Hello,

We rent farm machinery from depots in four countries, and want to add a six-rotor crop-spraying drone. Customers fly it all season, land it badly, hose it down and throw it in a van. We would take 500 a year.

It must carry 10 litres of spray, with a rated payload of 12 kg, and put out at least 1.1 litres a minute without dripping when shut off. One set of charged packs must cover a full tank, plus a minute's flight each way, with a fifth of the charge left. For gusts we want full thrust of at least 1.7 times the laden weight.

We already own the packs and chargers: 22.2 V, 16 Ah, 195 x 65 x 77 mm, 2 kg, used two at a time in series. Leave room for our next ones, 22 Ah, 200 x 64 x 91 mm.

Two people lift it, so keep it under 20 kg with packs and an empty tank. It takes off from a 2.1 m square trailer deck, blades included. For the van it must pack down, without tools, to 1.0 x 1.0 m and 0.7 m high.

Allow for landings with a full tank at 3 g downward, and at 2 g sideways on the tank and what it carries. The electronics housing should meet IP33. Anyone must be able to cut all drive power by hand, without a radio.

We aim at a works cost of 4,500 euros each, without packs. Our contract maker is a machining and moulding shop. It doesn't cut carbon laminate, and has no machine for balancing rotors.

Regards,
Purchasing, farm equipment rental

**Design reasoning**

**1. What a full tank asks of the machine**

My mass budget is 14.9 kg dry with packs, or 26.9 kg with the rated payload. I size the drives for 29 kg, because metal tubes may eat the margin. Each rotor then holds up 47 N in hover. A 3 g landing puts 29 x 9.81 x 3 / 4 = 213 N on each foot. The tank with its load and packs is about 17.7 kg, so 2 g sideways is 350 N.

**2. Propellers that fit the trailer deck**

Six 584 mm propellers stand 635 mm from the centre and from each other, with 51 mm between their tips. They sweep 1,854 x 1,684 mm. A 660 mm propeller would just fit the deck and save about 12 % of hover power, but needs longer arms. A 508 mm one would need 15 % more power and use nearly all the charge.

- Ideal hover power is 2.4 kW. At about 56 % overall efficiency that is 4.3 kW, or 97 A at 44.4 V.
- As 10 kg of spray leaves a 27 kg machine, the mean is about 65 A: 65 A x 9.7 min = 10.5 Ah, of the 12.8 Ah allowed.
- At 6,200 rpm and a thrust coefficient of 0.06, each rotor pulls about 91 N, or 56 kg in all.

**3. Direct drive on top of each pod**

A bought 180 rpm/V outrunner kit, a stator and a magnet ring in a base and bell made here, drives each propeller directly. Hover needs about 1.3 N m against 1.5 rated; full thrust needs about 2.5 against 3.5 peak. The 6 mm shaft runs in two 626 bearings, 14 mm apart between centres. A fast roll tilts it with about 3 N m, some 0.2 kN on each bearing, against a static rating of about 1 kN. A clip under the lower bearing carries the thrust. The controller sits in the pod, right under the motor, so only a power pair and a signal lead run through the arm.

**4. Blades that swing out of the way**

One-piece propellers, laid along the folded arms, would cross their neighbours. So each blade pivots 20 mm from the rotor's axis. It weighs 32 g with its centre 115 mm out: 0.032 x 0.115 x 649² = 1.55 kN of pull. Beside the pivot eye, 16 x 4.4 mm of nylon bears that at a mean 22 MPa. The notch at the eye, the weld line, heat and fatigue aren't in that sum; they must be worked out, and blades spun above full speed, before release. The bolt clamps hub, steel bush and top plate; a wave washer, not the bolt, sets the blade's grip.

**5. Arms: aluminium tube and a threaded collar**

Carbon tube would be lighter, but the shop can't cut laminate and buying it in hasn't been costed. The inner tube is 30 x 1.5 mm. At the outer root clamp of a side arm, full thrust gives 91 N x 0.527 m = 48 N m, or 53 MPa on 912 mm³. The outer tube bears about half that moment, so its wall is 1 mm.

The fold lies 376 mm out. A plain cross pin with 0.1 mm of play, 30 mm from the hinge, would let the rotor swing 0.9 mm and wear loose. A collar on a 42.6 x 3 mm square thread draws the faces together all round instead. The 24 N m at the fold is a couple of about 0.6 kN across its 40 mm spigots. A wave spring, 34 N when flat, is meant to keep the collar from shaking loose. That isn't shown: it needs a vibration test, and the collar a catch if it creeps. The arm swings through 130 degrees.

**6. Legs that carry the tank**

Legs under the centre plates would send the tank's landing load through the body. Here four braces join rings on the arms, legs hang from the braces, and the tank hangs from the leg housings. In a landing the tank's weight goes straight into the legs, without passing the arms.

Each foot stands 124 mm outboard of its brace. Cross rails keep the struts from spreading: 213 N x 0.124 / 0.29 m = 91 N of pull. Skids tie the feet fore and aft.

In a full-thrust climb about 20 kg hangs from the rings, 56 mm beside each corner arm's axis, which twists that arm's ring with at most 5.3 N m. I allow for 8.2 N m, the same weight at 3 g. The ring's M5 screw at 1.5 N m gives 1.5 kN. With the lever of the ear, friction holds about 17 N m, less what the ring's own stiffness takes.

**7. Tank and packs**

The tank hangs below the body, with its filler in front of the canopy, so nobody pours over the electronics. A moulded tank's shrinkage scatters. Its ears therefore sit on sleeves with 2 mm of play round their bolts, and the trays and pump are screwed on through slots.

The packs stand on the tank, under the shell. Fences 140 mm apart hold two 65 mm packs. They are 14 mm high, so the 91 mm packs can be tilted in; these leave 6 mm below the shell, of which strap and buckle take nearly 4.

**8. Nozzles under the side pods**

A separate 1.45 m boom would need its own folds, so the arms carry the nozzles. Two 110-015 tips pass 1.3 l/min at 3.5 bar. A rubber sleeve above each nozzle bends in a bad landing. The 8 mm hoses follow a rail, the front struts and the side arms.

**9. Wiring and cut-off**

The packs are in series, so pulling either plug stops every drive. Each controller has its own 12 AWG pair from the power board, behind a 60 A fuse soldered beside its socket; a motor takes 54 A at most. Without the fuse, a short in a lead could start a fire. At 300 A the lead warms by about 41 K a second, and the fuse is specified to open within one second. Weaker faults, not far above 60 A, heat the lead slowly and must be tested before release. The leads have 34 mm of slack in the tubes, of which the fold takes 28. Four accessory sockets have a 5 A fuse each, so a pump fault leaves the flight controller alive.

**10. Processes at 500 machines a year**

- Pod halves, 3,000 of each: die-cast A380, 2 mm walls, drafted, then drilled and tapped.
- Blades, 3,000 of each hand: glass-filled nylon moulded round an aluminium eye; tail 0.8 mm so that it fills.
- Canopy and lower shell: moulded ABS, 2 mm, with screw posts formed in.
- Tank: rotationally moulded HDPE, 3 mm, with generous radii. Its tool is cheap enough for 500.
- Arms, braces, rails, struts, skids: sawn 6061 tube, drilled in jigs.
- Centre plates: laser-cut sheet, 2 mm.
- Clamps, rings, hangers: milled 6061. One turned tube end serves braces and rails, 12 per machine.
- Fold halves: turned and milled 7075, for the thin metal round the hinge.
- Motor bases and bells: turned and milled 6061. Shafts: stainless, turned, hardened and ground.
- Bought: stators, magnet rings, bearings, controllers, pump, nozzles, avionics, connectors, fuses, fasteners.

**11. Assembly and service**

1. Screw root clamps, battery sockets and power board to the lower plate.
2. Build each arm with its pod and motor; push it home on its key screw.
3. Close the upper plate; fit avionics, lower shell and canopy.
4. Build the legs and bolt their braces under the rings; torque every slit.
5. Fit pump, trays and packs to the tank, bolt it up from below, then add rails and hoses.
6. Test without blades, then screw each propeller on whole.

A propeller comes off with four screws, and a pod opens with six.

**12. Check against the brief**

- 10 litres: met; the tank holds an estimated 11.5.
- 12 kg payload: hover torque is within rating; to be tested.
- Thrust: about 1.9 times 29 kg; to be tested.
- Charge: 10.5 of 12.8 Ah; to be tested.
- Spray: 1.3 l/min, with anti-drip valves; to be tested.
- Deck: met, 1,854 x 1,684 mm.
- Packed size: met, about 850 x 770 x 600 mm, without tools. No catch holds a folded arm, so six hook-and-loop straps, 20 x 600 mm, must come in the box, each to tie an outer tube to the next arm; they aren't in the model yet.
- Mass: 14.9 kg budgeted; the aluminium may bring it near 17. To be weighed.
- Both pack sizes: 16 Ah met, 130 mm of packs between fences 140 mm apart. 22 Ah not shown: the 91 mm packs leave only about 2 mm between buckle and shell, which the tank's scatter and swollen packs may use up. If that sum fails, the tank must hang lower.
- 3 g and 2 g landings: to be tested. The 213 N is for a level landing; one foot touching first must be worked out.
- IP33: to be tested with water. The shell's two drains, and the one in each pod, are slots 2 mm wide, which let water out but stop a 2.5 mm rod; round 3 mm holes would pass it.
- Season, hose and van: open. Fatigue of arms and folds must be calculated; hosing and rough handling need their own tests, as IP33 covers spray, not a jet.
- Cut-off by hand: missed. Pulling a plug does it, but the plugs are under the body. While the rotors turn, a hand must pass beneath the blades, so disarm by radio first when possible. Before release it needs a stop that cuts all drive power and can be reached from outside the blades' sweep, which ends 927 mm out at the sides and 842 mm in front. Still to be worked out are a handle that stays clear of the blades and packs down for the van, and a switch that breaks the 324 A of full power. The model doesn't have this stop.
- Cost: not costed; a priced parts list must be set against the 4,500 euros. Aluminium tube, the shared tube end and the cheap tank tool serve it.

Other trade-offs: the bells must go out for balancing, to a firm still to be found, and the blades' 0.8 mm tails are thicker than I'd like for efficiency.

design.py (build123d, millimetres) builds the pieces and their assembly, and ends with product, the parts list, where each made piece names the folder of its shop programs. Its other words: bodies: what moves as one, the first standing still; joins: how the copies of a body hold; joints: a tree, each at 0 in the pose drawn; stops: copies that meet at the end of a range; cables: drawn only; order: each copy with the way it comes from, and how far; show: about six seconds of the product at work; carries: the load of its use; yearly: how many are made in a year; spec: the ratings, loads, sizes and flows of such a product; drives: what moves each axis; tools: tool points with their payload; balances: it walks, flies, swims or balances. Part 1 of 4:

FILE: design.py
"""Six-rotor crop sprayer: 1,270 mm wheelbase, folding arms, 10 litre tank. The filler side (-y) is the front."""
import functools
import math

from build123d import *


def sin(degrees):
    return math.sin(math.radians(degrees))


def cos(degrees):
    return math.cos(math.radians(degrees))


def tan(degrees):
    return math.tan(math.radians(degrees))


def four(x, y):
    return [(x, -y), (-x, -y), (-x, y), (x, y)]


def polar(r, angle):
    return r * cos(angle), r * sin(angle)


# Heights count from the plane of the arms, radii from the centre of the body.
PITCH = {3: 0.5, 4: 0.7, 5: 0.8, 6: 1, 8: 1.25}  # ISO 261 coarse threads
CLEAR = {3: 3.4, 4: 4.5, 5: 5.5, 6: 6.4, 8: 8.4}  # ISO 273 clearance holes
BOND, BORE_BOND = 0.1, 0.3  # play of a bonded socket, and of a spigot in a tube's drawn bore

# Arms
ROTOR_R, ARM_D, ARM_WALL, OUTER_WALL = 635, 30, 1.5, 1  # the outer tube bears half the moment
ARM_ANGLES = range(0, 360, 60)
ROTOR_POSE = (89, 152, 32, 90, 146, 35)  # the propellers' angles from +x
ROOT_R, FOLD_R = 68, 376
KEY_SLOT, KEY_FLARE = 3.1, 1  # a slot in each tube's root runs onto a key screw, which sets the arm's roll and depth
TUBE_CHAMFER = 0.5  # in the mouth where the leads leave for the pod
BUNG_FLANGE, BUNG_NECK, BUNG_L = 1.2, 15, 25
ARM_LEADS = [(3.6, -2, 4), (-3.6, -2, 4), (0, 5, 2.5)]  # plus, minus and signal in a tube: across, up, diameter

# Canopy and lower shell
SHELL_WALL, SHELL_DRAFT, RIM_Z, SHELL_CORNER, CREASE_BLEND = 2, 5, -22, 18, 5
SHELL_COVE, VALLEY_BLEND = SHELL_WALL / 2, 2.5  # radii in the corners inside the shell, and in the valleys on the canopy's back
NOSE_Y, NOSE_CORNER, FACET_R, FACET_X = 180, (52, 176), 165, 68
SHOULDER_X, SHOULDER_Y, WAIST_X, WAIST_Y = 137, 84, 122, 40
# Level sections: z, half width, front, back, widest at, fullness in front and behind
FRONT_HUMP = [(-30, 188, -203, 0, -84, 3, 3), (30, 139, -148, -18, -72, 2.9, 3), (78, 90, -101, -36, -56, 2.1, 4)]
REAR_DECK = [(-30, 170, 20, 230, 96, 4, 3), (36, 140, 42, 186, 92, 4.5, 2.7), (65, 104, 54, 150, 88, 5, 2.1)]
SADDLE_TOP, SADDLE_HALF, SADDLE_LEAN = 60, 98, 35
SPINE_W, SPINE_H, SPINE_YS = 5, 0.6, (64, 140)
SCOOP_W, SCOOP_L, SCOOP_Y, SCOOP_FLOOR = 152, 100, 12, 47
LIP_W, LIP_L, LIP_Y, LIP_TOP = 132, 30, 52, 56
SEAL_R, SEAL_L, SEAL_SEATS = 20, 9, (122, 165, 165) * 2  # the seals' radius and length, and the wall that each stands in
GASKET_T, GASKET_GAP, GASKET_W, SEAL_SQUEEZE = 2, 1.35, 2, 1
TUB_TOP, TUB_BAND, TUB_DEPTH, TUB_LEAN = RIM_Z - GASKET_GAP, 4, 16, 40
TUB_Z = TUB_TOP - TUB_DEPTH
CANOPY_POSTS, POST_TOP = four(112, 92), 30
PORTS, USB_AT, PORT_D = [(-104, -58), (104, -58)], (104, 58), 12
# The two battery sockets lie side by side and head to tail, so that the fields of their currents cancel at the compass.
INLETS, INLET_TURNS, INLET_W, INLET_L, INLET_POLES = [(-13, 0), (13, 0)], (90, -90), 36, 16, 18
INLET_BOLT, INLET_RIM, INLET_DEPTH, INLET_KEY, INLET_PIN, INLET_POST, INLET_PLAY = 23, 4, 12, 3.5, 7, 12, 0.5
INLET_SEAL, PLUG_H, LEAD_D, LEADS_APART = (3, 2.1), 20, 8.5, 9  # sponge seal: free and squeezed; 6 AWG leads
DRAINS, DRAIN_SLOT = [(0, -120), (0, 120)], (8, 2)  # too narrow for the 2.5 mm rod of IP3X; the pods' drains too
INLET_SCREWS = [(x, y + side * INLET_BOLT) for x, y in INLETS for side in (-1, 1)]
TERMINALS = [(x, y + side * INLET_POLES / 2 * sin(turn)) for (x, y), turn in zip(INLETS, INLET_TURNS) for side in (-1, 1)]  # minus and plus of each pack

# Centre frame
PLATE_T, PLATE_GAP, LOBE_HALF = 2, 40, 27
DECK_Z = PLATE_GAP / 2 + PLATE_T
CLAMP_RADII = [(74, 104), (74, 143), (74, 143)] * 2
CLAMP_W, CLAMP_L, CLAMP_BOLT, SLIT, CLAMP_PLAY = 8, 45, 19, 1.5, 0.06
ROOT_KEYS = [polar(radii[0], a) for a, radii in zip(ARM_ANGLES, CLAMP_RADII)]
STANDOFFS = four(80, 46) + [(0, -128), (0, 128), (0, -72), (0, 72)]
UPPER_OPENING = 66
BOARD_FLATS, BOARD_T, BOARD_POST, BOARD_HOLES = 100, 2, 12, four(42, 24)
BOARD_Z = -PLATE_GAP / 2 + BOARD_POST
OUTLET_R, OUTLET_PADS, XT60_PITCH, XT30_PITCH, ACCESSORIES = 36, 38, 7.2, 5, four(8, 22)
FUSE_R, FUSE_SIZE = 34, (12, 7, 4)  # each arm's fuse lies on the board, on the plus side of its socket
# A bush is soldered through the board at each terminal and stands proud of both faces, so that the screw clamps only metal, through a DIN 6796 conical washer.
TERMINAL_D, TERMINAL_HOLE, TERMINAL_FLANGE, TERMINAL_T, TERMINAL_PROUD, CONICAL_T, TERMINAL_THREAD = 10, 10.2, 14, 2, 1, 1.5, 11.5
POST_Z, TERMINAL_Z = BOARD_Z - TERMINAL_PROUD, BOARD_Z + BOARD_T + TERMINAL_T
TRAY_Y, TRAY_T, DAMPERS, DAMPER_H, DAMPER_NECK = -70, 1.5, four(30, 30), 9, 6
TRAY_Z = DECK_Z + DAMPER_H
SHIELD_Y, SHIELD_SIZE, SHIELD_T, SHIELD_POST, SHIELD_HOLES = 102, (72, 56), 1.6, 18, four(30, 18)
SHIELD_Z = DECK_Z + SHIELD_POST
MODULE_X = 48

# Fold joint; lengths count from the hinge pin, outward
SOCKET_D, SPIGOT_D, FOLD_BORE, FOLD_FUNNEL = 35, 40, 20, 7
SOCKET_END, THREAD_FROM, THREAD_TO, INNER_SEAT = -57, -21, -10, -15
FOLD_THREAD, FOLD_CORE, FOLD_PITCH, FOLD_GROOVE, FOLD_PLAY, FOLD_CHAMFER = 42.6, 40.2, 3, 1.6, 0.15, 1.3  # square thread, chamfered at both ends
KNUCKLE_END, KNUCKLE_SHOULDER, OUTER_SEAT = 60, 11, 15
PIN_D, PIN_L, PIN_OFFSET, LUG_R, LUG_BLEND, LUG_W, LUG_PLAY = 4, 14, 15, 4.5, 5.5, 10, 0.1
# The pin is a shoulder screw, which seats on its shoulder in the lower cheek; the locked collar covers its head.
PIN_PLAY, PIN_SPOT, PIN_HEAD, PIN_HEAD_H, PIN_THREAD, PIN_THREAD_L = 0.05, 10, 6, 1.5, 3, 4
PIN_SPOT_AT = PIN_L / 2 - 0.1
FORK_DEPTH, RELIEF_DEPTH, RELIEF_FROM = 5.5, 9.5, 6.5
FOLD_ANGLE, LUG_BACK = 130, 4.2  # folded, the flat back of the lug lies on a ramp in the fork
INNER_RIVET, OUTER_RIVET, SOCKET_SLIT = -44, 37, (2, 16)
RIVET_D, RIVET_HOLE, RIVET_HEAD, RIVET_SINK = 3.2, 3.3, 6, 6.6  # the heads lie flush, so that the collar slides over them
COLLAR_D, COLLAR_END, COLLAR_TRAVEL, SPRING_D, SPRING_T, SPRING_GIVE = 46, 20, 36, 37.8, 0.8, 0.4
FLUTES, FLUTE_D, FLUTE_DEPTH, FLUTE_L = 12, 10, 0.8, 25
STOP_AT, STOP_GROOVE, STOP_W = COLLAR_END + COLLAR_TRAVEL + 1, 32.5, 2.5
BAND_W, BAND_BOLT, BAND_JAWS = 8, 23.5, 12

# Drive pod; x counts outward from the rotor's axis
POD_R, POD_WALL, POD_TOP, POD_BOTTOM, POD_DRAFT = 37, 2, 9, 18, 3
POD_MOUTH, POD_FLARE, TUBE_END, POD_NOSE, POD_NOSE_HALF = -83, -56, -41, 46, 20.5
FLANGE_HALF, FLANGE_T, PINCH = 25, (4, 6), 0.3
CLAMP_SCREWS = [(x, y) for x in (-76, -64) for y in (-21, 21)]
NOSE_SCREWS, NOSE_SEAT, NOSE_THREAD, POD_KEY = [(40.5, -15), (40.5, 15)], 4, 5, -70  # the key screw sets the pod level
LENS_W, LENS_H, LENS_OUT, LENS_FLANGE = 17, 10, 3.5, 1.5
SHUT_OFF = 4  # the core's steel in the lamp's window leans so much where it meets the cavity's
MOTOR_HOLES = [polar(19, a) for a in range(45, 360, 90)]
ESC_HOLES = [polar(18, a) for a in range(45, 360, 90)]
PHASE_R, PHASE_PITCH, PHASE_W, PHASE_NOSE = 24, 6.5, 8, (-2, 4)  # the motor's plug meets the controller's socket as the pod closes
POD_DRAIN = (-28, 0)

# Motor
BASE_Z, BASE_D, BASE_T, TOWER_D, TOWER_TOP = 8, 66, 4, 24, 34.5
BEARING_BORE, BEARING_D, BEARING_W, UPPER_BEARING = 6, 19, 6, 22  # 626-2RS
STATOR_D, STATOR_H, STATOR_Z, SLOTS, POLES, AIR_GAP = 62, 15, 18, 24, 28, 0.3
RING_D, RING_BORE, RING_Z, RING_TOP = 69, 66.6, 15, 35.5
BELL_D, BELL_CEILING, BELL_TOP, BOSS_D = 70, 36.5, 41, 15.5
# Cooling air comes in by the base's notches and under the magnet ring, rises between the coils, and is flung out by the fan slots under the bell's closed crown.
VENT_W, INTAKE_R, INTAKE_ANGLES, FAN_R, FAN_SLOTS, FAN_TOP = 8, 27, range(45, 360, 45), 22, 12, 38.5
SHAFT_END, PILOT_D, PILOT_H, CLIP_T = 5, 10, 2.5, 0.7  # DIN 6799 clip
SHAFT_D, BEARING_SEAT = BEARING_BORE + 0.005, BEARING_D + 0.02  # k5; the outer rings slide in, with retaining compound
SHAFT_SEAT, SEAT_PRESS, CLIP_PLAY = 8, 0.025, 0.1  # H7/s6 in the bell's boss

# Propeller, 23 x 8.8 inch
PROP_D, PIVOT_R, HUB_W, HUB_H, HUB_EAR, HUB_SCREWS = 584, 20, 18, 8, 2, four(6, 13)
BUSH_D, WASHER_T, ROOT_T, ROOT_HALF, ROOT_FLAT, TOP_PLATE_T = 8, 0.8, 4.4, 14, 13.7, 3
EYE_D, EYE_H = 12, 7  # a flanged eye, moulded into each root, spreads the blade's pull and takes the washers' squeeze
HUB_TOP, BLADE_SWING = BELL_TOP + HUB_H, [-124, 132]
# The bolt and its lock nut clamp only hub, bush and plate; a wave washer presses the blade's PTFE washers through a shim.
SHIM_T, WAVE_SIZE, WAVE_GAP = 0.3, (16, 8.4, 0.5), 0.7  # DIN 137 M8, 1.6 high when free
BOLT_HOLE, HUB_FLOOR, NUT_POCKET = 4.1, 2, (14, 7.2)  # the pocket holds the nut's flats
BLADE_Z = HUB_TOP + WASHER_T + EYE_H / 2
SHIM_Z = HUB_TOP + EYE_H + 2 * WASHER_T
GRIP_H = SHIM_Z + SHIM_T + WAVE_GAP - HUB_TOP
# The section has the thickness of a NACA four-digit aerofoil, with its round nose. CHORDS: where its points lie, as shares of the chord.
CAMBER, CHORDS = 0.03, (0.04, 0.12, 0.28, 0.48, 0.68, 0.85, 1)
TAIL_T = 0.8  # the least wall that fills in this nylon
# Stations from the pivot: span, leading edge, trailing edge, twist, thickness, rise, thickness of the tail
BLADE = [(ROOT_HALF, ROOT_HALF, -ROOT_HALF, 0, ROOT_T, 0, ROOT_T), (24, 15, -19, 7, 4.3, 0, 2.4), (37, 17, -24, 15, 4.2, 1, 1.1), (57, 19, -27, 19, 4, 2.5, TAIL_T), (90, 18, -26, 17, 3.6, 4, TAIL_T),
         (130, 16, -22, 14, 3.1, 5, TAIL_T), (170, 13, -18, 11, 2.6, 6, TAIL_T), (210, 11, -14, 9, 2.1, 7, TAIL_T), (240, 8, -12, 8, 1.7, 7.5, TAIL_T), (262, 5, -10, 7, 1.4, 8, TAIL_T),
         (PROP_D / 2 - PIVOT_R, 1, -8, 7, 1.2, 8, TAIL_T)]

# Cross-support and landing gear
RING_R, RING_W, RING_WALL, EYE_OFFSET, EAR_T = 224, 10, 5, 27, 14  # wall and ears bear the pull of the screw across the slit
# A corner ring's slit is drawn up by a lock nut in a knurled thumb nut, whose neck has flats for an 8 mm spanner.
KNOB_D, KNOB_T, KNOB_EDGE = 20, 5, 0.6
KNOB_NECK_D, KNOB_NECK_L, KNOB_FLATS, KNOB_SEAT, KNOB_POCKET = 10, 4.5, 8, 6, (14, 8.2)  # the pocket holds the lock nut's flats
BRACE_D, BRACE_WALL, END_FLAT, END_HEAD, END_PIN, END_L = 16, 1.5, 9, 14, 34, 42
END_NOSE = 5  # from the screw to the eye's tip, which ends where the blend at the root of a ring's ear begins
HOUSING_D, HOUSING_TOP, HOUSING_BORE, HOUSING_FLOOR, HOUSING_FLAT = 25, 7, 20, -66, 10.5
HANGER_SCREWS, HANGER_THREAD, HANGER_FLAT, LID_T = (-79, -97), 12, (-112, -72), 2.5
KNEE_Z, SPLAY = -125, 25
LEG_D, LEG_WALL, STRUT_L, STRUT_SCREW = 20, 1.4, 356, 18
PLUG_COLLAR, PLUG_L, KNEE_THREAD = 3, 32, 15
DOWEL_D, DOWEL_L, DOWEL_R, DOWEL_PLAY = 2, 8, 6.3, 0.05  # two spring pins turn the plug's cross hole to the strut's
ELBOW_D, ELBOW_WALL, ELBOW_R, ELBOW_SPIGOT = 17, 1.5, 34, 32
FOOT_W, FOOT_T, FOOT_EDGE, FOOT_UP, FOOT_ALONG = 34, 36, 11, 56, 100
SLEEVE_D, SLEEVE_L, FOOT_BOLT = 24, 24, 16
RAIL_AT, RAIL_CLAMP_W, RAIL_EYE, TAB_T = 188, 12, 22, 9.5

SIDE_EYE = Vector(RING_R, -EYE_OFFSET, -EAR_T / 2)
CORNER_EYE = Vector(RING_R, EYE_OFFSET, -EAR_T / 2).rotate(Axis.Z, -60)
BRACE_WAY = (SIDE_EYE - CORNER_EYE).normalized()
BRACE_L = (SIDE_EYE - CORNER_EYE).length - 2 * END_HEAD
LEG_AT = CORNER_EYE + BRACE_WAY * END_PIN
KNEE = Vector(LEG_AT.X, LEG_AT.Y, KNEE_Z)
STRUT_WAY = Vector(sin(SPLAY) * cos(45), -sin(SPLAY) * sin(45), -cos(SPLAY))
HEEL = KNEE + STRUT_WAY * (PLUG_COLLAR + STRUT_L + FOOT_UP)
ELBOW_ANGLE = math.degrees(math.acos(-STRUT_WAY.Y))
ELBOW_TANGENT = ELBOW_R / tan(ELBOW_ANGLE / 2)
LEG_LEAN = math.degrees(math.atan2(STRUT_WAY.X, -STRUT_WAY.Z))
OUTBOARD = Vector(cos(LEG_LEAN), 0, sin(LEG_LEAN))
ARM_Z = -HEEL.Z + FOOT_EDGE + (FOOT_W / 2 - FOOT_EDGE) * cos(LEG_LEAN) + (FOOT_T / 2 - FOOT_EDGE) * sin(LEG_LEAN)
SKID_L = 2 * (-HEEL.Y - FOOT_ALONG)
TAB_WAY = (Vector(-1, 0, 0) + STRUT_WAY * STRUT_WAY.X).normalized()
TAB_NORMAL = TAB_WAY.cross(-STRUT_WAY) * -1
RAIL_END = KNEE + STRUT_WAY * RAIL_AT + TAB_WAY * RAIL_EYE - TAB_NORMAL * TAB_T / 2
RAIL_L = 2 * (RAIL_END.X - END_HEAD)

# Tank. Each body is the hull of level outlines (z, half width, front, back, corner), rounded by TANK_EDGE.
TANK_WALL, TANK_EDGE, TANK_BLEND, SNOUT_BLEND, TANK_TOP, TANK_PARTING, TANK_FLOOR, SUMP_Z = 3, 12, 3, 6, -143, -175, -268, -322
TANK_MAIN = [(TANK_TOP - TANK_EDGE, 116, -132, 188, 10), (TANK_PARTING, 123, -142, 192, 14), (-228, 120, -140, 186, 14), (TANK_FLOOR + TANK_EDGE, 46, -128, 176, 8)]
TANK_SNOUT = [(-166, 86, -178, -100, 28), (TANK_PARTING, 92, -190, -96, 32), (-238, 88, -188, -100, 30)]
TANK_SUMP = [(-232, 96, -128, 50, 20), (SUMP_Z + TANK_EDGE, 15, -70, -40, 4)]
# Hollows, one on each side, rounded by HOLLOW_EDGE: a trough beside the front pad, and a notch in the snout's lower corner
TROUGH_X, TROUGH = 77, [(-145, 14, -116, -20, 4), (-130, 29, -131, -5, 10)]
NOTCH_X, NOTCH = 95, [(-232, 22, -215, -172, 6), (-262, 26, -219, -168, 8)]
HOLLOW_EDGE = 6
NECK_Y, NECK_D, NECK_PITCH, NECK_BASE, NECK_TOP, THROAT_D, THROAT_Z, THROAT_SLOPE = -245, 100, 3, -132, -114, 106, -184, 20
OUTLET_Y, OUTLET_D, OUTLET_PITCH, OUTLET_END = -55, 24, 2, -338
NECK_HOLE, NECK_BORE, OUTLET_HOLE, OUTLET_BORE = 90, 84, 20, 15
TANK_COVE, TANK_THINNING = 1, 0.4  # the melt fills inside corners so far, and lies so much thinner over the tip of a pin
EAR_Y, EAR_TOP, EAR_W, EAR_TIP, EAR_BOLT = 100, -162, 42, 168, KNEE.X
EAR_H = 2 * (EAR_TOP - TANK_PARTING)
# Each ear rests on the flange of an insert that passes right through it, in a moulded tube, and is bolted to a hanger from below.
# The insert's bore lets it lie 2 mm off its bolt every way, for the scatter of the tank's shrinkage.
EAR_HOLE, EAR_INSERT_D, EAR_INSERT_BORE, EAR_FLANGE, EAR_FLANGE_T, EAR_WASHER = 12.4, 12, 9, 24, 2, (18, 5.5, 2)  # ISO 7094 washer
HANGER_T, HANGER_HEAD, HANGER_FOOT, HANGER_HEEL, HANGER_KNEE, HANGER_BLEND = 12, 10, 16, -109, -104, 4.5
HANGER_REACH = -KNEE.Y - EAR_Y
CAP_D, CAP_WALL, CAP_SCALLOPS, CAP_SKIRT, CAP_LEAD, CAP_GRIP, CAP_SEAL = 117, 2.2, 12, 18, 0.6, 13, (3, 2.1)  # sponge seal: free and squeezed
VENT_STEM, VENT_SKIRT, AIR_HOLES, AIR_HOLE_R, AIR_HOLE_D = 6, 20, 4, 6, 2
VENT_BORE, VENT_SLIT = 3, 0.1
NUT_D, NUT_DEPTH, NUT_FLOOR, NUT_PORT, STRAINER_T = 34, 12, 7, 12, 1.5
NUT_FLUTES, NUT_FLUTE_DEPTH, NUT_FLUTE_L, STUB_FLANGE = 8, 2, 13, 28
STRAINER_D, STRAINER_H = 11, 42
PAD_SIZE, PAD_PLATE, PAD_T, PAD_SCREWS, TRAY_AT = (96, 128), 1.5, 5, [(0, -40), (0, 40)], (0, -70)
CRADLE_W, CRADLE_Y, CRADLE_PADS = 194, 142, [(-48.5, 0), (48.5, 0)]
CRADLE_L = 140  # between the fences, with room for the scatter and the swelling of two pouch packs
PADS = [TRAY_AT] + [(x, y + CRADLE_Y) for x, y in CRADLE_PADS]
PAD_CORNER, PAD_HOLE = 4, 9
SHRINK_SLOT = 7  # trays and pump are screwed to the tank through slots that point at their middle, for the scatter of its shrinkage
FENCE_H = 14  # low enough for two 22 Ah packs, 91 high, to tilt in between the rear fence and the shell
TRAY_WINDOW, TRAY_WINDOWS = (34, 50), four(25, 29)
PACK_SIZE, PACK_YS = (195, 65, 77), (CRADLE_Y - 33, CRADLE_Y + 33)  # 6S 16 Ah, standing on edge
PACK_Z = TANK_TOP + PAD_PLATE + PAD_T
STRAP_W, STRAP_T, STRAP_LAP, STRAP_X, SPARE_STRAP_X, SPARE_STRAP_Y = 20, 1.5, 100, 110, 106, 14
ANCHORS = [(side * x, y) for x, y in [(SPARE_STRAP_X, SPARE_STRAP_Y)] + [(STRAP_X, y) for y in PACK_YS] for side in (1, -1)]
PUMP_Y, PUMP_DROP, PUMP_PORT, PUMP_SCREWS = 112, 28, -50, four(31, 26)
PUMP_FOOT, PUMP_WASHER = 3, (9, 4.3, 0.8)  # an ISO 7089 washer bridges each slot in the nylon foot

# Nozzles; x counts outward from the rotor's axis
MOUNT_D, MOUNT_T, MOUNT_SPIGOT = 46, 3, 20
FLEX_D, FLEX_L = 22, 70
DROP_D, DROP_WALL, DROP_TOP, DROP_Z, DROP_R, DROP_END = 14, 1.5, -68, -145, 35, 112
NOZZLE_X, NOZZLE_CLAMP_W, NOZZLE_CLAMP_BOLT, NOZZLE_JAWS, NOZZLE_SEAT, NOZZLE_L, NOZZLE_INLET = 90, 22, 16, 14, 17, 54, 11
NOZZLE_STUD, NOZZLE_NECK, NOZZLE_NUT = 8, 4, (10, 3, 6)  # the body is aimed, fan across the track, and locked by an ISO 4035 nut on its stud
HOSE_D, HOSE_OFFSET, HOSE_ANGLE = 8, 27, 32


# ---------------------------------------------------------------- helpers

UP = (Align.CENTER, Align.CENTER, Align.MIN)
DOWN = (Align.CENTER, Align.CENTER, Align.MAX)
FLIP = Rot(180, 0, 0)


def profile(points, plane=Plane.XZ):
    """A closed outline to revolve or extrude."""
    with BuildSketch(plane) as sketch:
        Polygon(*points, align=None)
    return sketch.sketch


def facing(origin, z, x=None):
    return Location(Plane(origin=origin, x_dir=x, z_dir=z))


def rod(start, way, d, length):
    return Solid.make_cylinder(d / 2, length, Plane(origin=start, z_dir=way))


def pin(start, way, d, length, draft):
    """A cone that narrows by its draft from d at start."""
    return Solid.make_cone(d / 2, d / 2 - length * tan(draft), length, Plane(origin=start, z_dir=way))


def tapped(start, way, d, depth):
    """A blind tapped hole: the thread, and the drilled hole that runs three pitches further."""
    return rod(start, way, d, depth).fuse(rod(start, way, d - PITCH[d], depth + 3 * PITCH[d]))


def turned(points):
    with BuildPart() as part:
        revolve(profile(points), Axis.Z)
    return part.part


def ring(outside, bore, length):
    return turned([(bore / 2, 0), (outside / 2, 0), (outside / 2, length), (bore / 2, length)])


def blended(body, other, radius, mode=Mode.ADD):
    """Two bodies as one, or one less the other, with a fillet where they meet."""
    with BuildPart() as both:
        add(body)
        add(other, mode=mode)
        fillet(new_edges(body, other, combined=both.part), radius)
    return both.part


# ---------------------------------------------------------------- shell

def oval(z, half, front, back, mid, n_front, n_back):
    """A level section of a hump, widest at y = mid. n: 2 is an ellipse, 6 nearly square."""
    points = []
    for k in range(24):
        c, s = cos(15 * k + 90), sin(15 * k + 90)
        n, reach = (n_back, back - mid) if s > 0 else (n_front, mid - front)
        r = (abs(c) ** n + abs(s) ** n) ** (-1 / n)
        points.append((half * r * c, mid + reach * r * s, z))
    return Face(Wire(Edge.make_spline(points, periodic=True, parameters=list(range(25)))))


def hump(rows, edge, wall):
    """A loft through level sections with a rounded top; with wall, the room inside it."""
    sections = []
    for k, row in enumerate(rows):
        a, b = rows[max(k - 1, 0)], rows[min(k + 1, len(rows) - 1)]
        lean = [(b[i] - a[i]) / (b[0] - a[0]) for i in (1, 2, 3)]
        drop = wall if row is rows[-1] else 0
        sizes = [size - rate * drop + way * wall * math.hypot(1, rate) for size, rate, way in zip(row[1:4], lean, (-1, 1, -1))]
        sections.append(oval(row[0] - drop, *sizes, *row[4:]))
    with BuildPart() as body:
        loft(sections)
        fillet(body.faces().sort_by(Axis.Z)[-1].edges(), edge - wall)
    return body.part


def saddle(wall):
    """The low back between hump and deck, with its scoop and the lip in it."""
    lean, grow = wall * math.hypot(1, tan(SADDLE_LEAN)), wall * tan(35)
    with BuildPart() as body:
        with BuildSketch(Plane.XZ):
            foot = SADDLE_HALF + (SADDLE_TOP + 40) * tan(SADDLE_LEAN) - lean
            top = SADDLE_HALF + wall * tan(SADDLE_LEAN) - lean
            Polygon((-foot, -40), (foot, -40), (top, SADDLE_TOP - wall), (-top, SADDLE_TOP - wall), align=None)
        extrude(amount=70, both=True)
        fillet(body.edges().filter_by(Axis.Y).group_by(Axis.Z)[-1], 12 - wall)
    with BuildPart() as scoop:
        with BuildSketch(Plane((0, SCOOP_Y, SCOOP_FLOOR - wall))):
            RectangleRounded(SCOOP_W + 2 * grow, SCOOP_L + 2 * grow, 12 + grow)
        extrude(amount=30, taper=-20)
        fillet(scoop.faces().sort_by(Axis.Z)[0].edges(), 4 + wall)
    with BuildPart() as lip:
        with BuildSketch(Plane((0, LIP_Y, LIP_TOP - wall))):
            RectangleRounded(LIP_W - 2 * grow, LIP_L - 2 * grow, 10 - grow)
        extrude(amount=-16, taper=-20)
        fillet(lip.faces().sort_by(Axis.Z)[-1].edges(), 3.5 - wall)
    back = blended(body.part, scoop.part, SHELL_COVE + SHELL_WALL - wall, Mode.SUBTRACT)
    return back + lip.part if wall else blended(back, lip.part, VALLEY_BLEND)


def shell_plan(inset=0.0):
    """The shell's outline at its rim: nose, arm facets, shoulders and waist."""
    facet = lambda x: (x, (FACET_R - x * cos(60)) / sin(60))
    side = [NOSE_CORNER, facet(FACET_X), facet(SHOULDER_X), (SHOULDER_X, SHOULDER_Y), (WAIST_X, WAIST_Y)]
    right = [(x, -y) for x, y in side] + side[::-1]
    with BuildSketch() as plan:
        with BuildLine():
            for way in (1, -1):
                Polyline([(way * x, way * y) for x, y in right])
                ThreePointArc((way * side[0][0], way * side[0][1]), (0, way * NOSE_Y), (-way * side[0][0], way * side[0][1]))
        make_face()
        fillet(plan.vertices(), SHELL_CORNER)
        if inset:
            offset(amount=-inset)
    return plan.sketch


@functools.cache
def canopy_body(wall, below=0):
    """The canopy as one solid; with wall, the room inside it."""
    with BuildPart() as walls:
        with BuildSketch(Plane.XY.offset(RIM_Z - below)):
            add(shell_plan(wall - below * tan(SHELL_DRAFT)))
        extrude(amount=104, taper=SHELL_DRAFT)
    roof = saddle(wall)
    for rows, edge in ((FRONT_HUMP, 9), (REAR_DECK, 7)):
        roof = blended(roof, hump(rows, edge, wall), VALLEY_BLEND + wall)
    with BuildPart() as body:
        add(roof)
        add(walls.part, mode=Mode.INTERSECT)
        fillet(new_edges(roof, walls.part, combined=body.part).filter_by(lambda e: e.center().Z > RIM_Z + 1), CREASE_BLEND - wall)
        if not wall:  # the crease down the middle of the deck
            with BuildSketch(Plane((0, sum(SPINE_YS) / 2, REAR_DECK[-1][0]))):
                SlotOverall(SPINE_YS[1] - SPINE_YS[0], SPINE_W, rotation=90)
            extrude(amount=SPINE_H, taper=70)
    return body.part


def notch(half, top, length):
    """An arch along x, open downward, with draft on its legs."""
    with BuildPart() as arch:
        with BuildSketch(Plane.YZ):
            with BuildLine():
                foot, side = half / cos(2) + (top - half - RIM_Z + 3) * tan(2), (half * cos(2), top - half + half * sin(2))
                Polyline((-side[0], side[1]), (-foot, RIM_Z - 3), (foot, RIM_Z - 3), side)
                ThreePointArc(side, (0, top), (-side[0], side[1]))
            make_face()
        extrude(amount=length / 2, both=True)
    return arch.part


def canopy_features():
    """What the core leaves standing (screw bosses), and what is cut through the wall (arm arches, lamp window)."""
    bosses = []
    for x, y in CANOPY_POSTS:
        boss = pin((x, y, POST_TOP), (0, 0, 1), 8, 40, -0.6)
        bosses.append(boss.cut(rod((x, y, POST_TOP), (0, 0, 1), 4, 6), pin((x, y, POST_TOP + 6), (0, 0, 1), 3.8, 20 if y > 0 else 12, 0.6)))
    windows = [Rot(0, 0, a) * Pos(r - 2, 0, 0) * notch(SEAL_R, SEAL_R, 24) for a, r in zip(ARM_ANGLES, SEAL_SEATS)]
    lamp = profile([(-LENS_W / 2 - 0.4, RIM_Z - 3), (LENS_W / 2 + 0.4, RIM_Z - 3), (LENS_W / 2 + 0.1, RIM_Z + LENS_H + 0.3), (-LENS_W / 2 - 0.1, RIM_Z + LENS_H + 0.3)], Plane.XZ.offset(-NOSE_Y - 6))
    return bosses, windows + [Solid.extrude(lamp.face(), (0, -16, 0))]


def canopy_room(bosses):
    """What the mould's core forms; each boss has a cove at its root."""
    room = canopy_body(SHELL_WALL, 1)
    for boss in bosses:
        room = blended(room, boss, SHELL_COVE, Mode.SUBTRACT)
    return room


def make_canopy():
    bosses, windows = canopy_features()
    with BuildPart() as canopy:
        add(canopy_body(0))
        add(canopy_room(bosses), mode=Mode.SUBTRACT)  # bosses
        add(windows, mode=Mode.SUBTRACT)
    return canopy.part


def tub_body(wall):
    """The lower shell as one solid; with wall, the room inside it."""
    knee = TUB_TOP - TUB_BAND + wall * tan(TUB_LEAN / 2)
    with BuildPart() as body:
        with BuildSketch(Plane.XY.offset(knee)):
            add(shell_plan(wall + 0.2))
        outline = body.pending_faces[0]
        extrude(amount=TUB_TOP - knee, taper=-2)
        extrude(outline, amount=TUB_Z + wall - knee, taper=TUB_LEAN)
        fillet(body.faces().sort_by(Axis.Z)[0].edges(), SHELL_COVE + SHELL_WALL - wall)
    return body.part


def tub_features():
    """Hollow posts that carry screws up from below, and what the cavity's pins form: their wells and the sockets' holes."""
    posts, holes = [], []
    for x, y, top, d in [(x, y, POST_TOP, 12) for x, y in CANOPY_POSTS] + [(x, y, -DECK_Z, 11.5) for x, y in STANDOFFS[:4]]:
        foot = rod((x, y, TUB_Z + SHELL_WALL), (0, 0, -1), d + 6 * SHELL_COVE, 1)
        posts.append(blended(pin((x, y, top), (0, 0, -1), d, top - TUB_Z - 1.5, -1), foot, SHELL_COVE))
        holes += [pin((x, y, top - SHELL_WALL), (0, 0, -1), d - 2 * SHELL_WALL, top - TUB_Z, -1), rod((x, y, top), (0, 0, -1), CLEAR[3], SHELL_WALL)]
    posts += [Pos(x, y, POST_TOP) * turned([(4.15, 0), (6, 0), (5.9, 2), (4.6, 2)]) for x, y in CANOPY_POSTS]  # cups that locate the canopy
    with BuildPart() as sockets:
        with BuildSketch(Plane.XY.offset(TUB_Z)):
            with Locations(*PORTS, USB_AT):
                Circle(PORT_D / 2 + 0.1)
            with Locations(*INLETS):
                RectangleRounded(INLET_L + 2 * INLET_PLAY, INLET_W + 2 * INLET_PLAY, 2)
            with Locations(*DRAINS):
                SlotOverall(*DRAIN_SLOT)
        extrude(amount=SHELL_WALL)
    return posts, holes + sockets.solids()


def make_lower_shell():
    posts, holes = tub_features()
    with BuildPart() as tub:
        add(tub_body(0))
        add(tub_body(SHELL_WALL), mode=Mode.SUBTRACT)
        add(posts)
        add(holes, mode=Mode.SUBTRACT)
    return tub.part


def make_rim_gasket():
    with BuildPart() as gasket:
        with BuildSketch():
            add(shell_plan(0.2))
            add(shell_plan(0.2 + GASKET_W), mode=Mode.SUBTRACT)
        extrude(amount=GASKET_T)
    return gasket.part


def make_arm_seal():
    """Fills the canopy's arch round an arm. The axis is z; the flange lies inside the wall."""
    with BuildPart() as seal:
        for half, start, length in ((SEAL_R + SEAL_SQUEEZE, 2, SEAL_L - 2), (SEAL_R + 3, 0, 2)):
            with BuildSketch(Plane.XY.offset(start)):
                with BuildLine():
                    Polyline((-half, 0), (-half - 0.7, RIM_Z), (half + 0.7, RIM_Z), (half, 0))
                    ThreePointArc((half, 0), (0, half), (-half, 0))
                make_face()
            extrude(amount=length)
        Cylinder(ARM_D / 2 - SEAL_SQUEEZE, SEAL_L, align=UP, mode=Mode.SUBTRACT)
        chamfer(seal.edges().filter_by(GeomType.CIRCLE).filter_by(lambda e: e.radius < ARM_D / 2), 0.8)
    return seal.part


def make_lens():
    """A lamp's window, for the pods and the tail. It looks along z; the flange bears on the wall at z = 0."""
    with BuildPart() as lens:
        with BuildSketch(Plane.XY.offset(-LENS_FLANGE)):
            with Locations((0, -0.75)):
                Rectangle(LENS_W + 3, LENS_H + 1.5)
        extrude(amount=LENS_FLANGE)
        with BuildSketch():
            RectangleRounded(LENS_W, LENS_H - 0.2, 1)
        extrude(amount=LENS_OUT, taper=2)
        with BuildSketch(Plane.XY.offset(-LENS_FLANGE)):
            RectangleRounded(LENS_W - 3.2, LENS_H - 3.2, 1)
        extrude(amount=LENS_OUT, taper=2, mode=Mode.SUBTRACT)
    return lens.part


# ---------------------------------------------------------------- centre frame

def clamp_holes():
    return [tuple(Vector(r, t).rotate(Axis.Z, a))[:2] for a, radii in zip(ARM_ANGLES, CLAMP_RADII) for r in radii for t in (-CLAMP_BOLT, CLAMP_BOLT)]


def centre_plate(holes, windows):
    """holes: (place, diameter); windows: (angle, radius, length, width, corner)."""
    side, corner = (radii[1] + CLAMP_W / 2 + 1 for radii in CLAMP_RADII[:2])
    lobe = [Vector(r, t).rotate(Axis.Z, 60) for r, t in ((corner - 35, -LOBE_HALF), (corner, -LOBE_HALF), (corner, LOBE_HALF))]
    quarter = [(side, LOBE_HALF)] + [(p.X, p.Y) for p in lobe]
    half = [(x, -y) for x, y in quarter[::-1]] + quarter
    with BuildPart() as plate:
        with BuildSketch() as outline:
            Polygon(*half, *[(-x, -y) for x, y in half], align=None)
            fillet(outline.vertices(), 5)
            for at, d in [(at, CLEAR[3]) for at in clamp_holes() + STANDOFFS] + holes:
                with Locations(at):
                    Circle(d / 2, mode=Mode.SUBTRACT)
            for angle, r, length, width, radius in windows + [(a, 110, 44, 22, 6) for a in ARM_ANGLES if a % 180]:
                with Locations(polar(r, angle)):
                    RectangleRounded(length, width, radius, rotation=angle, mode=Mode.SUBTRACT)
        extrude(amount=PLATE_T)
    return plate.part


def make_lower_plate():
    sockets = [(0, x, INLET_L + INLET_PLAY, INLET_W + INLET_PLAY, 2) for x, _ in INLETS]
    return centre_plate([(at, CLEAR[3]) for at in BOARD_HOLES + ROOT_KEYS + INLET_SCREWS], sockets + [(a, 100, 36, 40, 6) for a in (90, 270)])


def make_upper_plate():
    return centre_plate([((0, 0), UPPER_OPENING)] + [((x, y + TRAY_Y), DAMPER_NECK) for x, y in DAMPERS] + [((x, y + SHIELD_Y), CLEAR[3]) for x, y in SHIELD_HOLES], [(270, 100, 36, 40, 6)])


def make_floating_tray():
    with BuildPart() as tray:
        with BuildSketch():
            RectangleRounded(2 * DAMPERS[0][0] + 14, 2 * DAMPERS[0][0] + 14, 7)
            with Locations(*DAMPERS):
                Circle(DAMPER_NECK / 2, mode=Mode.SUBTRACT)
        extrude(amount=TRAY_T)
    return tray.part


def make_power_board():
    with BuildPart() as board:
        with BuildSketch():
            RegularPolygon(BOARD_FLATS / 2, 6, major_radius=False, rotation=30)
            with Locations(*BOARD_HOLES):
                Circle(1.6, mode=Mode.SUBTRACT)
            with Locations(*TERMINALS):
                Circle(TERMINAL_HOLE / 2, mode=Mode.SUBTRACT)
            with Locations(*ACCESSORIES), GridLocations(XT30_PITCH, 0, 2, 1):
                Circle(0.9, mode=Mode.SUBTRACT)
            with PolarLocations(OUTLET_PADS, 6), GridLocations(0, XT60_PITCH, 1, 2):
                Circle(1.35, mode=Mode.SUBTRACT)
        extrude(amount=BOARD_T)
    return board.part


def make_shield_board():
    with BuildPart() as board:
        with BuildSketch():
            Rectangle(*SHIELD_SIZE)
            with Locations(*SHIELD_HOLES):
                Circle(1.6, mode=Mode.SUBTRACT)
        extrude(amount=SHIELD_T)
    return board.part


# ---------------------------------------------------------------- slit clamps: the bore lies along z, the slit along +x, the screw along y

def eared_ring(outside, ears):
    """A ring's outline with ears, each (from x, to x, thickness)."""
    with BuildSketch() as outline:
        Circle(outside / 2)
        for start, end, thick in ears:
            with Locations(((start + end) / 2, 0)):
                Rectangle(end - start, thick)
        corners = outline.vertices().filter_by(lambda v: abs(v.Y) > 1)
        fillet(corners.filter_by(lambda v: Vector(v).length < outside / 2 + 0.01), 4.5)
    return outline.sketch


def slit_clamp(outline, bore, width, holes):
    with BuildPart() as clamp:
        extrude(outline, width / 2, both=True)
        Cylinder(bore / 2, width, mode=Mode.SUBTRACT)
        chamfer(clamp.edges().filter_by(GeomType.CIRCLE).filter_by(lambda e: abs(e.radius - bore / 2) < 0.01), 0.3)
        Box(60, SLIT, width, align=(Align.MIN, Align.CENTER, Align.CENTER), mode=Mode.SUBTRACT)
        add(holes, mode=Mode.SUBTRACT)
    return clamp.part


def pinch_hole(x, d):
    """Clearance in the upper jaw, thread in the lower."""
    return [rod((x, 0, 0), (0, 1, 0), CLEAR[d], 30), rod((x, 0, 0), (0, -1, 0), d, 30)]


def root_clamp_outline():
    with BuildSketch() as outline:
        RectangleRounded(CLAMP_L, PLATE_GAP, 0.8)
    return outline.sketch


def arm_ring_outline():
    return eared_ring(ARM_D + 2 * RING_WALL, [(-EYE_OFFSET - 6, EYE_OFFSET + 6, EAR_T)])


def socket_band_outline():
    return eared_ring(SOCKET_D + 4, [(0, BAND_BOLT + 4, BAND_JAWS)])


def rail_clamp_outline():
    return eared_ring(LEG_D + 5, [(0, RAIL_EYE + 6, TAB_T)])


def nozzle_clamp_outline():
    return eared_ring(DROP_D + 12, [(0, NOZZLE_CLAMP_BOLT + 4.5, NOZZLE_JAWS), (-NOZZLE_SEAT, 0, 17)])


def make_root_clamp():
    return slit_clamp(root_clamp_outline(), ARM_D + CLAMP_PLAY, CLAMP_W, pinch_hole(CLAMP_BOLT, 3) + pinch_hole(-CLAMP_BOLT, 3) + [rod((0, 0, 0), (0, -1, 0), 3, 30)])


def make_arm_ring():
    return slit_clamp(arm_ring_outline(), ARM_D, RING_W, [rod((x, -30, 0), (0, 1, 0), CLEAR[5], 60) for x in (-EYE_OFFSET, EYE_OFFSET)])


def make_socket_band():
    return slit_clamp(socket_band_outline(), SOCKET_D, BAND_W, pinch_hole(BAND_BOLT, 3))


def make_rail_clamp():
    return slit_clamp(rail_clamp_outline(), LEG_D, RAIL_CLAMP_W, [rod((RAIL_EYE, -30, 0), (0, 1, 0), CLEAR[5], 60)])


def make_nozzle_clamp():
    return slit_clamp(nozzle_clamp_outline(), DROP_D, NOZZLE_CLAMP_W, pinch_hole(NOZZLE_CLAMP_BOLT, 4) + [rod((0, 0, 0), (-1, 0, 0), 6, 30)])


# ---------------------------------------------------------------- arms

INNER_L = FOLD_R + INNER_SEAT - ROOT_R
OUTER_L = ROTOR_R + TUBE_END - FOLD_R - OUTER_SEAT
KEY_AT = CLAMP_RADII[0][0] - ROOT_R
ACROSS = [(1, 0, 0), (-1, 0, 0)]
# Tubes along z: diameter, wall, length, and holes in the wall (place, side, diameter)
TUBES = {"inner": (ARM_D, ARM_WALL, INNER_L, [(FOLD_R + INNER_RIVET - ROOT_R, side, CLEAR[3]) for side in ACROSS]),
         "outer": (ARM_D, OUTER_WALL, OUTER_L, [(OUTER_RIVET - OUTER_SEAT, side, CLEAR[3]) for side in ACROSS] + [(OUTER_L + POD_KEY - TUBE_END, (0, -1, 0), CLEAR[3])]),
         "brace": (BRACE_D, BRACE_WALL, BRACE_L, [(z, (0, 1, 0), CLEAR[4]) for z in (END_PIN - END_HEAD, BRACE_L - END_PIN + END_HEAD)]),
         "rail": (BRACE_D, BRACE_WALL, RAIL_L, [(z, (0, 1, 0), CLEAR[4]) for z in (END_PIN - END_HEAD, RAIL_L - END_PIN + END_HEAD)]),
         "strut": (LEG_D, LEG_WALL, STRUT_L, [(STRUT_SCREW, (1, 0, 0), CLEAR[4])] + [(STRUT_L - FOOT_BOLT, side, CLEAR[3]) for side in ACROSS]),
         "skid": (LEG_D, LEG_WALL, SKID_L, [(z, side, CLEAR[3]) for z in (FOOT_BOLT, SKID_L - FOOT_BOLT) for side in ACROSS]),
         "sleeve": (SLEEVE_D, 1.9, SLEEVE_L, [(FOOT_BOLT, side, CLEAR[3]) for side in ACROSS]),
         "flex": (FLEX_D, (FLEX_D - DROP_D) / 2, FLEX_L, [])}


def drilled_tube(d, wall, length, holes):
    with BuildPart() as tube:
        with BuildSketch():
            Circle(d / 2)
            Circle(d / 2 - wall, mode=Mode.SUBTRACT)
        extrude(amount=length)
        for z, side, size in holes:
            add(rod((0, 0, z), side, size, d), mode=Mode.SUBTRACT)
    return tube.part


def make_inner_tube():
    half = KEY_SLOT / 2
    with BuildPart() as tube:
        add(drilled_tube(*TUBES["inner"]))
        with BuildSketch(Plane.XZ):
            SlotCenterToCenter(2 * KEY_AT, KEY_SLOT, rotation=90)
            Polygon((-half - KEY_FLARE, 0), (half + KEY_FLARE, 0), (half, KEY_FLARE), (-half, KEY_FLARE), align=None)
        extrude(amount=ARM_D, mode=Mode.SUBTRACT)
    return tube.part


def make_outer_tube():
    with BuildPart() as tube:
        add(drilled_tube(*TUBES["outer"]))
        chamfer(tube.faces().sort_by(Axis.Z)[-1].inner_wires().edges(), TUBE_CHAMFER)
    return tube.part


def make_brace():
    return drilled_tube(*TUBES["brace"])


def make_cross_rail():
    return drilled_tube(*TUBES["rail"])


def make_strut():
    return drilled_tube(*TUBES["strut"])


def make_skid():
    return drilled_tube(*TUBES["skid"])


def make_skid_sleeve():
    return drilled_tube(*TUBES["sleeve"])


def make_flex_sleeve():
    return drilled_tube(*TUBES["flex"])


# The fold's pieces lie along z, outward; the pin stands along y at x = PIN_OFFSET.
TUBE_SEAT, TUBE_BORE, RAMP_LEAN = (ARM_D + BOND) / 2, ARM_D / 2 - ARM_WALL, FOLD_ANGLE - 90
SOCKET_OUTSIDE = [(SOCKET_D / 2 - 0.5, SOCKET_END), (SOCKET_D / 2, SOCKET_END + 0.5), (SOCKET_D / 2, THREAD_FROM), (SPIGOT_D / 2, THREAD_FROM), (FOLD_THREAD / 2, THREAD_FROM + FOLD_CHAMFER),
                  (FOLD_THREAD / 2, THREAD_TO - FOLD_CHAMFER), (SPIGOT_D / 2, THREAD_TO), (SPIGOT_D / 2, LUG_R + 0.5)]
SOCKET_INSIDE = [(TUBE_SEAT + 0.5, SOCKET_END), (TUBE_SEAT, SOCKET_END + 0.5), (TUBE_SEAT, INNER_SEAT), (TUBE_BORE, INNER_SEAT), (FOLD_BORE / 2, INNER_SEAT + FOLD_FUNNEL), (FOLD_BORE / 2, LUG_R + 0.5)]
KNUCKLE_OUTSIDE = [(SOCKET_D / 2 - 0.5, KNUCKLE_END), (SOCKET_D / 2, KNUCKLE_END - 0.5), (SOCKET_D / 2, KNUCKLE_SHOULDER), (SPIGOT_D / 2, KNUCKLE_SHOULDER), (SPIGOT_D / 2, -LUG_R - 0.5)]
KNUCKLE_INSIDE = [(TUBE_SEAT + 0.5, KNUCKLE_END), (TUBE_SEAT, KNUCKLE_END - 0.5), (TUBE_SEAT, OUTER_SEAT), (TUBE_BORE, OUTER_SEAT), (FOLD_BORE / 2, OUTER_SEAT - FOLD_FUNNEL), (FOLD_BORE / 2, -LUG_R - 0.5)]

COLLAR_LIP, COLLAR_RELIEF = KNUCKLE_SHOULDER + SPRING_T, (THREAD_TO, THREAD_TO + 4)
COLLAR_OUTSIDE = [(COLLAR_D / 2 - 1, THREAD_FROM), (COLLAR_D / 2, THREAD_FROM + 1), (COLLAR_D / 2, COLLAR_END - 2), (COLLAR_D / 2 - 2, COLLAR_END)]
NUT_CREST, NUT_ROOT = FOLD_CORE / 2 + FOLD_PLAY, FOLD_THREAD / 2 + FOLD_PLAY
SOCKET_GROOVE_AT, COLLAR_GROOVE_AT = THREAD_FROM - 5, THREAD_FROM - 5 + FOLD_GROOVE - 0.05  # where each groove starts, on the +x side
COLLAR_INSIDE = [(NUT_ROOT + 0.1, THREAD_FROM), (NUT_CREST, THREAD_FROM + FOLD_CHAMFER), (NUT_CREST, COLLAR_RELIEF[0] - FOLD_CHAMFER), (NUT_ROOT + 0.1, COLLAR_RELIEF[0]), (NUT_ROOT + 0.1, COLLAR_RELIEF[1]),
                 (SPIGOT_D / 2 + 0.05, COLLAR_RELIEF[1]), (SPIGOT_D / 2 + 0.05, COLLAR_LIP), (SOCKET_D / 2 + 0.1, COLLAR_LIP), (SOCKET_D / 2 + 0.1, COLLAR_END)]


def lug_points(way):
    """The hinge lug seen along the pin, as (x, z): where its blend leaves the joint face, meets its round, and that ends. It stands out toward way."""
    reach = math.sqrt((LUG_R + LUG_BLEND) ** 2 - LUG_BLEND ** 2)
    share = LUG_R / (LUG_R + LUG_BLEND)
    return (PIN_OFFSET - reach, 0), (PIN_OFFSET - reach * share, way * LUG_BLEND * share), (PIN_OFFSET + LUG_R * sin(75), way * LUG_R * cos(75))


def beyond_lug(way):
    foot, flank, crest = lug_points(way)
    last = (crest[0] + 8 * cos(75), crest[1] - way * 8 * sin(75))
    with BuildPart() as waste:
        with BuildSketch(Plane.XZ):
            with BuildLine():
                RadiusArc(foot, flank, -way * LUG_BLEND)
                RadiusArc(flank, crest, way * LUG_R)
                Polyline(crest, last, (26, last[1]), (26, way * 10), (-24, way * 10), (-24, 0), foot)
            make_face()
        extrude(amount=25, both=True)
    return waste.part


def thread_groove(inner, outer, start, turns):
    """The groove of the fold's square thread, turn by turn."""
    with BuildPart() as turn:
        with BuildLine():
            Helix(FOLD_PITCH, FOLD_PITCH, inner, center=(0, 0, start))
        with BuildSketch(Plane.XZ):
            with Locations((inner, start)):
                Rectangle(outer - inner, FOLD_GROOVE, align=Align.MIN)
        sweep(is_frenet=True)
    return [Pos(0, 0, k * FOLD_PITCH) * turn.part for k in range(turns)]


def rivet_holes(z):
    """A countersunk hole in each side of a half of the fold."""
    r = SOCKET_D / 2
    return [facing((r * x, 0, z), (x, 0, 0)) * turned([(0, 0), (RIVET_SINK / 2, 0), (RIVET_HOLE / 2, (RIVET_HOLE - RIVET_SINK) / 2), (RIVET_HOLE / 2, -5), (0, -5)]) for x in (1, -1)]


def make_fold_socket():
    with BuildPart() as socket:
        revolve(profile(SOCKET_OUTSIDE + SOCKET_INSIDE[::-1]), Axis.Z)
        for turn in thread_groove(FOLD_CORE / 2, FOLD_THREAD / 2 + 1, SOCKET_GROOVE_AT, 6):
            add(turn, mode=Mode.SUBTRACT)
        add(beyond_lug(1), mode=Mode.SUBTRACT)
        ramp = [(PIN_OFFSET + (depth * cos(RAMP_LEAN) - LUG_BACK) / sin(RAMP_LEAN), -depth) for depth in (FORK_DEPTH, -THREAD_TO)]
        extrude(profile([(5, 10), (5, -FORK_DEPTH), *ramp, (ramp[1][0], 10)]), LUG_W / 2 + LUG_PLAY, both=True, mode=Mode.SUBTRACT)
        add([rod((PIN_OFFSET, y, 0), (0, 1, 0), d, 30) for y, d in ((-SPIGOT_D / 2, PIN_THREAD), (-PIN_L / 2, PIN_D + PIN_PLAY), (PIN_SPOT_AT, PIN_SPOT))], mode=Mode.SUBTRACT)
        add(rivet_holes(INNER_RIVET), mode=Mode.SUBTRACT)
        with BuildSketch(Plane.XZ):
            with Locations((0, SOCKET_END)):
                SlotOverall(2 * SOCKET_SLIT[1], SOCKET_SLIT[0], rotation=90)
        extrude(amount=20, mode=Mode.SUBTRACT)
    return socket.part


def make_fold_knuckle():
    with BuildPart() as knuckle:
        revolve(profile(KNUCKLE_OUTSIDE + KNUCKLE_INSIDE[::-1]), Axis.Z)
        add(beyond_lug(-1), mode=Mode.SUBTRACT)
        with Locations(*[(RELIEF_FROM + 10, way * (LUG_W / 2 + 10), RELIEF_DEPTH) for way in (1, -1)], (PIN_OFFSET + LUG_BACK + 10, 0, KNUCKLE_SHOULDER)):
            Box(20, 20, 20, align=DOWN, mode=Mode.SUBTRACT)
        add(rod((PIN_OFFSET, -20, 0), (0, 1, 0), PIN_D + PIN_PLAY, 40), mode=Mode.SUBTRACT)
        with Locations((0, 0, STOP_AT - STOP_W / 2)):
            add(ring(SOCKET_D + 2, STOP_GROOVE, STOP_W), mode=Mode.SUBTRACT)
        add(rivet_holes(OUTER_RIVET), mode=Mode.SUBTRACT)
    return knuckle.part


def make_collar():
    with BuildPart() as collar:
        revolve(profile(COLLAR_OUTSIDE + COLLAR_INSIDE[::-1]), Axis.Z)
        for turn in thread_groove(NUT_CREST - 0.1, NUT_ROOT, COLLAR_GROOVE_AT, 5):
            add(turn, mode=Mode.SUBTRACT)
        with BuildSketch(Plane.XY.offset(COLLAR_END)):
            with PolarLocations(COLLAR_D / 2 + FLUTE_D / 2 - FLUTE_DEPTH, FLUTES):
                Circle(FLUTE_D / 2)
        extrude(amount=-FLUTE_L, mode=Mode.SUBTRACT)
    return collar.part


# ---------------------------------------------------------------- drive pod

def pod_plan(inset):
    with BuildSketch() as plan:
        Circle(POD_R - inset)
        with Locations((POD_NOSE / 2, 0)):
            RectangleRounded(POD_NOSE - 2 * inset, 2 * (POD_NOSE_HALF - inset), 5 - inset)
        fillet(plan.vertices().filter_by(lambda v: abs(Vector(v).length - POD_R + inset) < 0.01 and v.X > 0 and abs(v.Y) > 1), 3 + inset)
    return plan.sketch


def phase_outline(width):
    """The section of the motor's plug, and of the holes that it passes."""
    with BuildSketch() as outline:
        with Locations((PHASE_R, 0)):
            SlotCenterToCenter(2 * PHASE_PITCH, width, rotation=90)
    return outline.sketch


def pod_neck(way, wall):
    """The saddle round the tube and its flare into the drum; with wall, the room inside. The upper one stops short of the motor."""
    r = ARM_D / 2 + POD_WALL - wall
    sections = [(POD_FLARE + 6, r + 2, r - 1.5), (-22, 28, r - 0.5)] if wall else [(POD_FLARE - 1, r - 0.4, r - 0.5), (-22, 30.5, r - 0.3)]
    with BuildPart() as neck:
        for x, wide, high in sections:
            with BuildSketch(Plane.YZ.offset(x)):
                Ellipse(wide, high)
        loft(ruled=True)
        add(rod((POD_MOUTH - wall, 0, 0), (1, 0, 0), 2 * r, (TUBE_END if wall else -30) - POD_MOUTH + wall))
        split(bisect_by=Plane.XY, keep=Keep.TOP if way > 0 else Keep.BOTTOM)
        if way > 0:
            add(pin((0, 0, POD_TOP - 1 - 1.4 * wall), (0, 0, 1), BELL_D + 1 + 2 * wall, 20, -POD_DRAFT), mode=Mode.SUBTRACT)
    return neck.part


def pod_outside(way):
    """A half of the pod as one solid. way: 1 for the upper, -1 for the lower."""
    height, flange = (POD_TOP, FLANGE_T[0]) if way > 0 else (POD_BOTTOM, FLANGE_T[1])
    with BuildPart() as half:
        extrude(pod_plan(0), way * height, taper=POD_DRAFT / 2)
        fillet(half.faces().sort_by(Axis.Z)[::way][-1].edges(), 2 if way > 0 else 3.5)
        add(pod_neck(way, 0))
        with BuildSketch():
            with Locations((CLAMP_SCREWS[0][0] + 6, 0)):
                RectangleRounded(22, 2 * FLANGE_HALF, 4)
        extrude(amount=way * flange, taper=POD_DRAFT)
        if way > 0:
            add(pin((0, 0, BASE_Z), (0, 0, 1), BASE_D + 0.3, 3, -10), mode=Mode.SUBTRACT)
        else:
            add(pin((POD_KEY, 0, -POD_BOTTOM), (0, 0, 1), 8, 4, -POD_DRAFT))  # a pad for the key screw's thread
            add([pin((x, y, -NOSE_SEAT), (0, 0, -1), 5.9, POD_BOTTOM, -2) for x, y in NOSE_SCREWS], mode=Mode.SUBTRACT)
    return half.part


def pod_room(way):
    """What the die's core forms in that half."""
    height = BASE_Z if way > 0 else POD_BOTTOM
    with BuildPart() as room:
        extrude(pod_plan(POD_WALL), way * (height - POD_WALL), taper=POD_DRAFT)
        fillet(room.faces().sort_by(Axis.Z)[::way][-1].edges(), 1)
        add([pin((x, y, 0), (0, 0, way), 9, height, -POD_DRAFT) for x, y in NOSE_SCREWS], mode=Mode.SUBTRACT)
        add(pod_neck(way, POD_WALL))
        with Locations((POD_MOUTH - 1, 0, way * PINCH / 2)):  # the jaws stand apart, so that their screws squeeze the tube
            Box(TUBE_END - POD_MOUTH - 4, 2 * FLANGE_HALF + 4, PINCH, align=(Align.MIN, Align.CENTER, Align.CENTER))
        if way > 0:
            add(pin((0, 0, BASE_Z - POD_WALL), (0, 0, 1), 16, POD_WALL + 0.5, 5))
            extrude(Plane.XY.offset(BASE_Z - POD_WALL) * phase_outline(PHASE_W + 1.2), POD_WALL + 0.5, taper=5)
        else:
            half = LENS_W / 2 + 0.1
            extrude(profile([(-half, -LENS_H), (half, -LENS_H), (half + 0.55, 0), (-half - 0.55, 0)], Plane.YZ.offset(POD_NOSE - 4)), 6, dir=(1, 0, 0))
            split(bisect_by=Plane((POD_NOSE + 1, 0, 0), z_dir=(-cos(SHUT_OFF), 0, sin(SHUT_OFF))))
    return room.part


def make_pod_top():
    with BuildPart() as top:
        add(pod_outside(1))
        add(pod_room(1), mode=Mode.SUBTRACT)
        add([rod((x, y, 0), (0, 0, 1), CLEAR[3], 12) for x, y in CLAMP_SCREWS + MOTOR_HOLES], mode=Mode.SUBTRACT)
        add([tapped((x, y, 0), (0, 0, 1), 3, NOSE_THREAD) for x, y in NOSE_SCREWS], mode=Mode.SUBTRACT)
    return top.part


def make_pod_bottom():
    with BuildPart() as bottom:
        add(pod_outside(-1))
        add(pod_room(-1), mode=Mode.SUBTRACT)
        add([rod((x, y, 0), (0, 0, -1), 3, 8) for x, y in CLAMP_SCREWS] + [rod((POD_KEY, 0, 0), (0, 0, -1), 3, POD_BOTTOM)], mode=Mode.SUBTRACT)
        add([rod((x, y, 0), (0, 0, -1), CLEAR[3], POD_BOTTOM) for x, y in NOSE_SCREWS + ESC_HOLES], mode=Mode.SUBTRACT)
        with BuildSketch(Plane.XY.offset(-POD_BOTTOM)):
            with Locations(POD_DRAIN):
                SlotOverall(*DRAIN_SLOT, rotation=90)
        extrude(amount=POD_WALL, taper=POD_DRAFT, mode=Mode.SUBTRACT)
    return bottom.part


# ---------------------------------------------------------------- motor

BEARING_LIP = UPPER_BEARING + BEARING_W
BASE_OUTSIDE = [(BASE_D / 2 - 0.5, BASE_Z), (BASE_D / 2, BASE_Z + 0.5), (BASE_D / 2, BASE_Z + BASE_T - 0.5), (BASE_D / 2 - 0.5, BASE_Z + BASE_T), (TOWER_D / 2 + 2, BASE_Z + BASE_T),
                (TOWER_D / 2 + 2, STATOR_Z), (TOWER_D / 2 - 0.02, STATOR_Z), (TOWER_D / 2 - 0.02, TOWER_TOP - 0.5), (TOWER_D / 2 - 0.52, TOWER_TOP)]
BASE_INSIDE = [(BEARING_SEAT / 2 + 0.4, BASE_Z), (BEARING_SEAT / 2, BASE_Z + 0.4), (BEARING_SEAT / 2, BEARING_LIP), (8.25, BEARING_LIP), (8.25, TOWER_TOP)]
BELL_FOOT, BOSS_FOOT, SEAT_D = STATOR_Z + STATOR_H + 0.3, BEARING_LIP + 0.5, SHAFT_SEAT + SEAT_PRESS
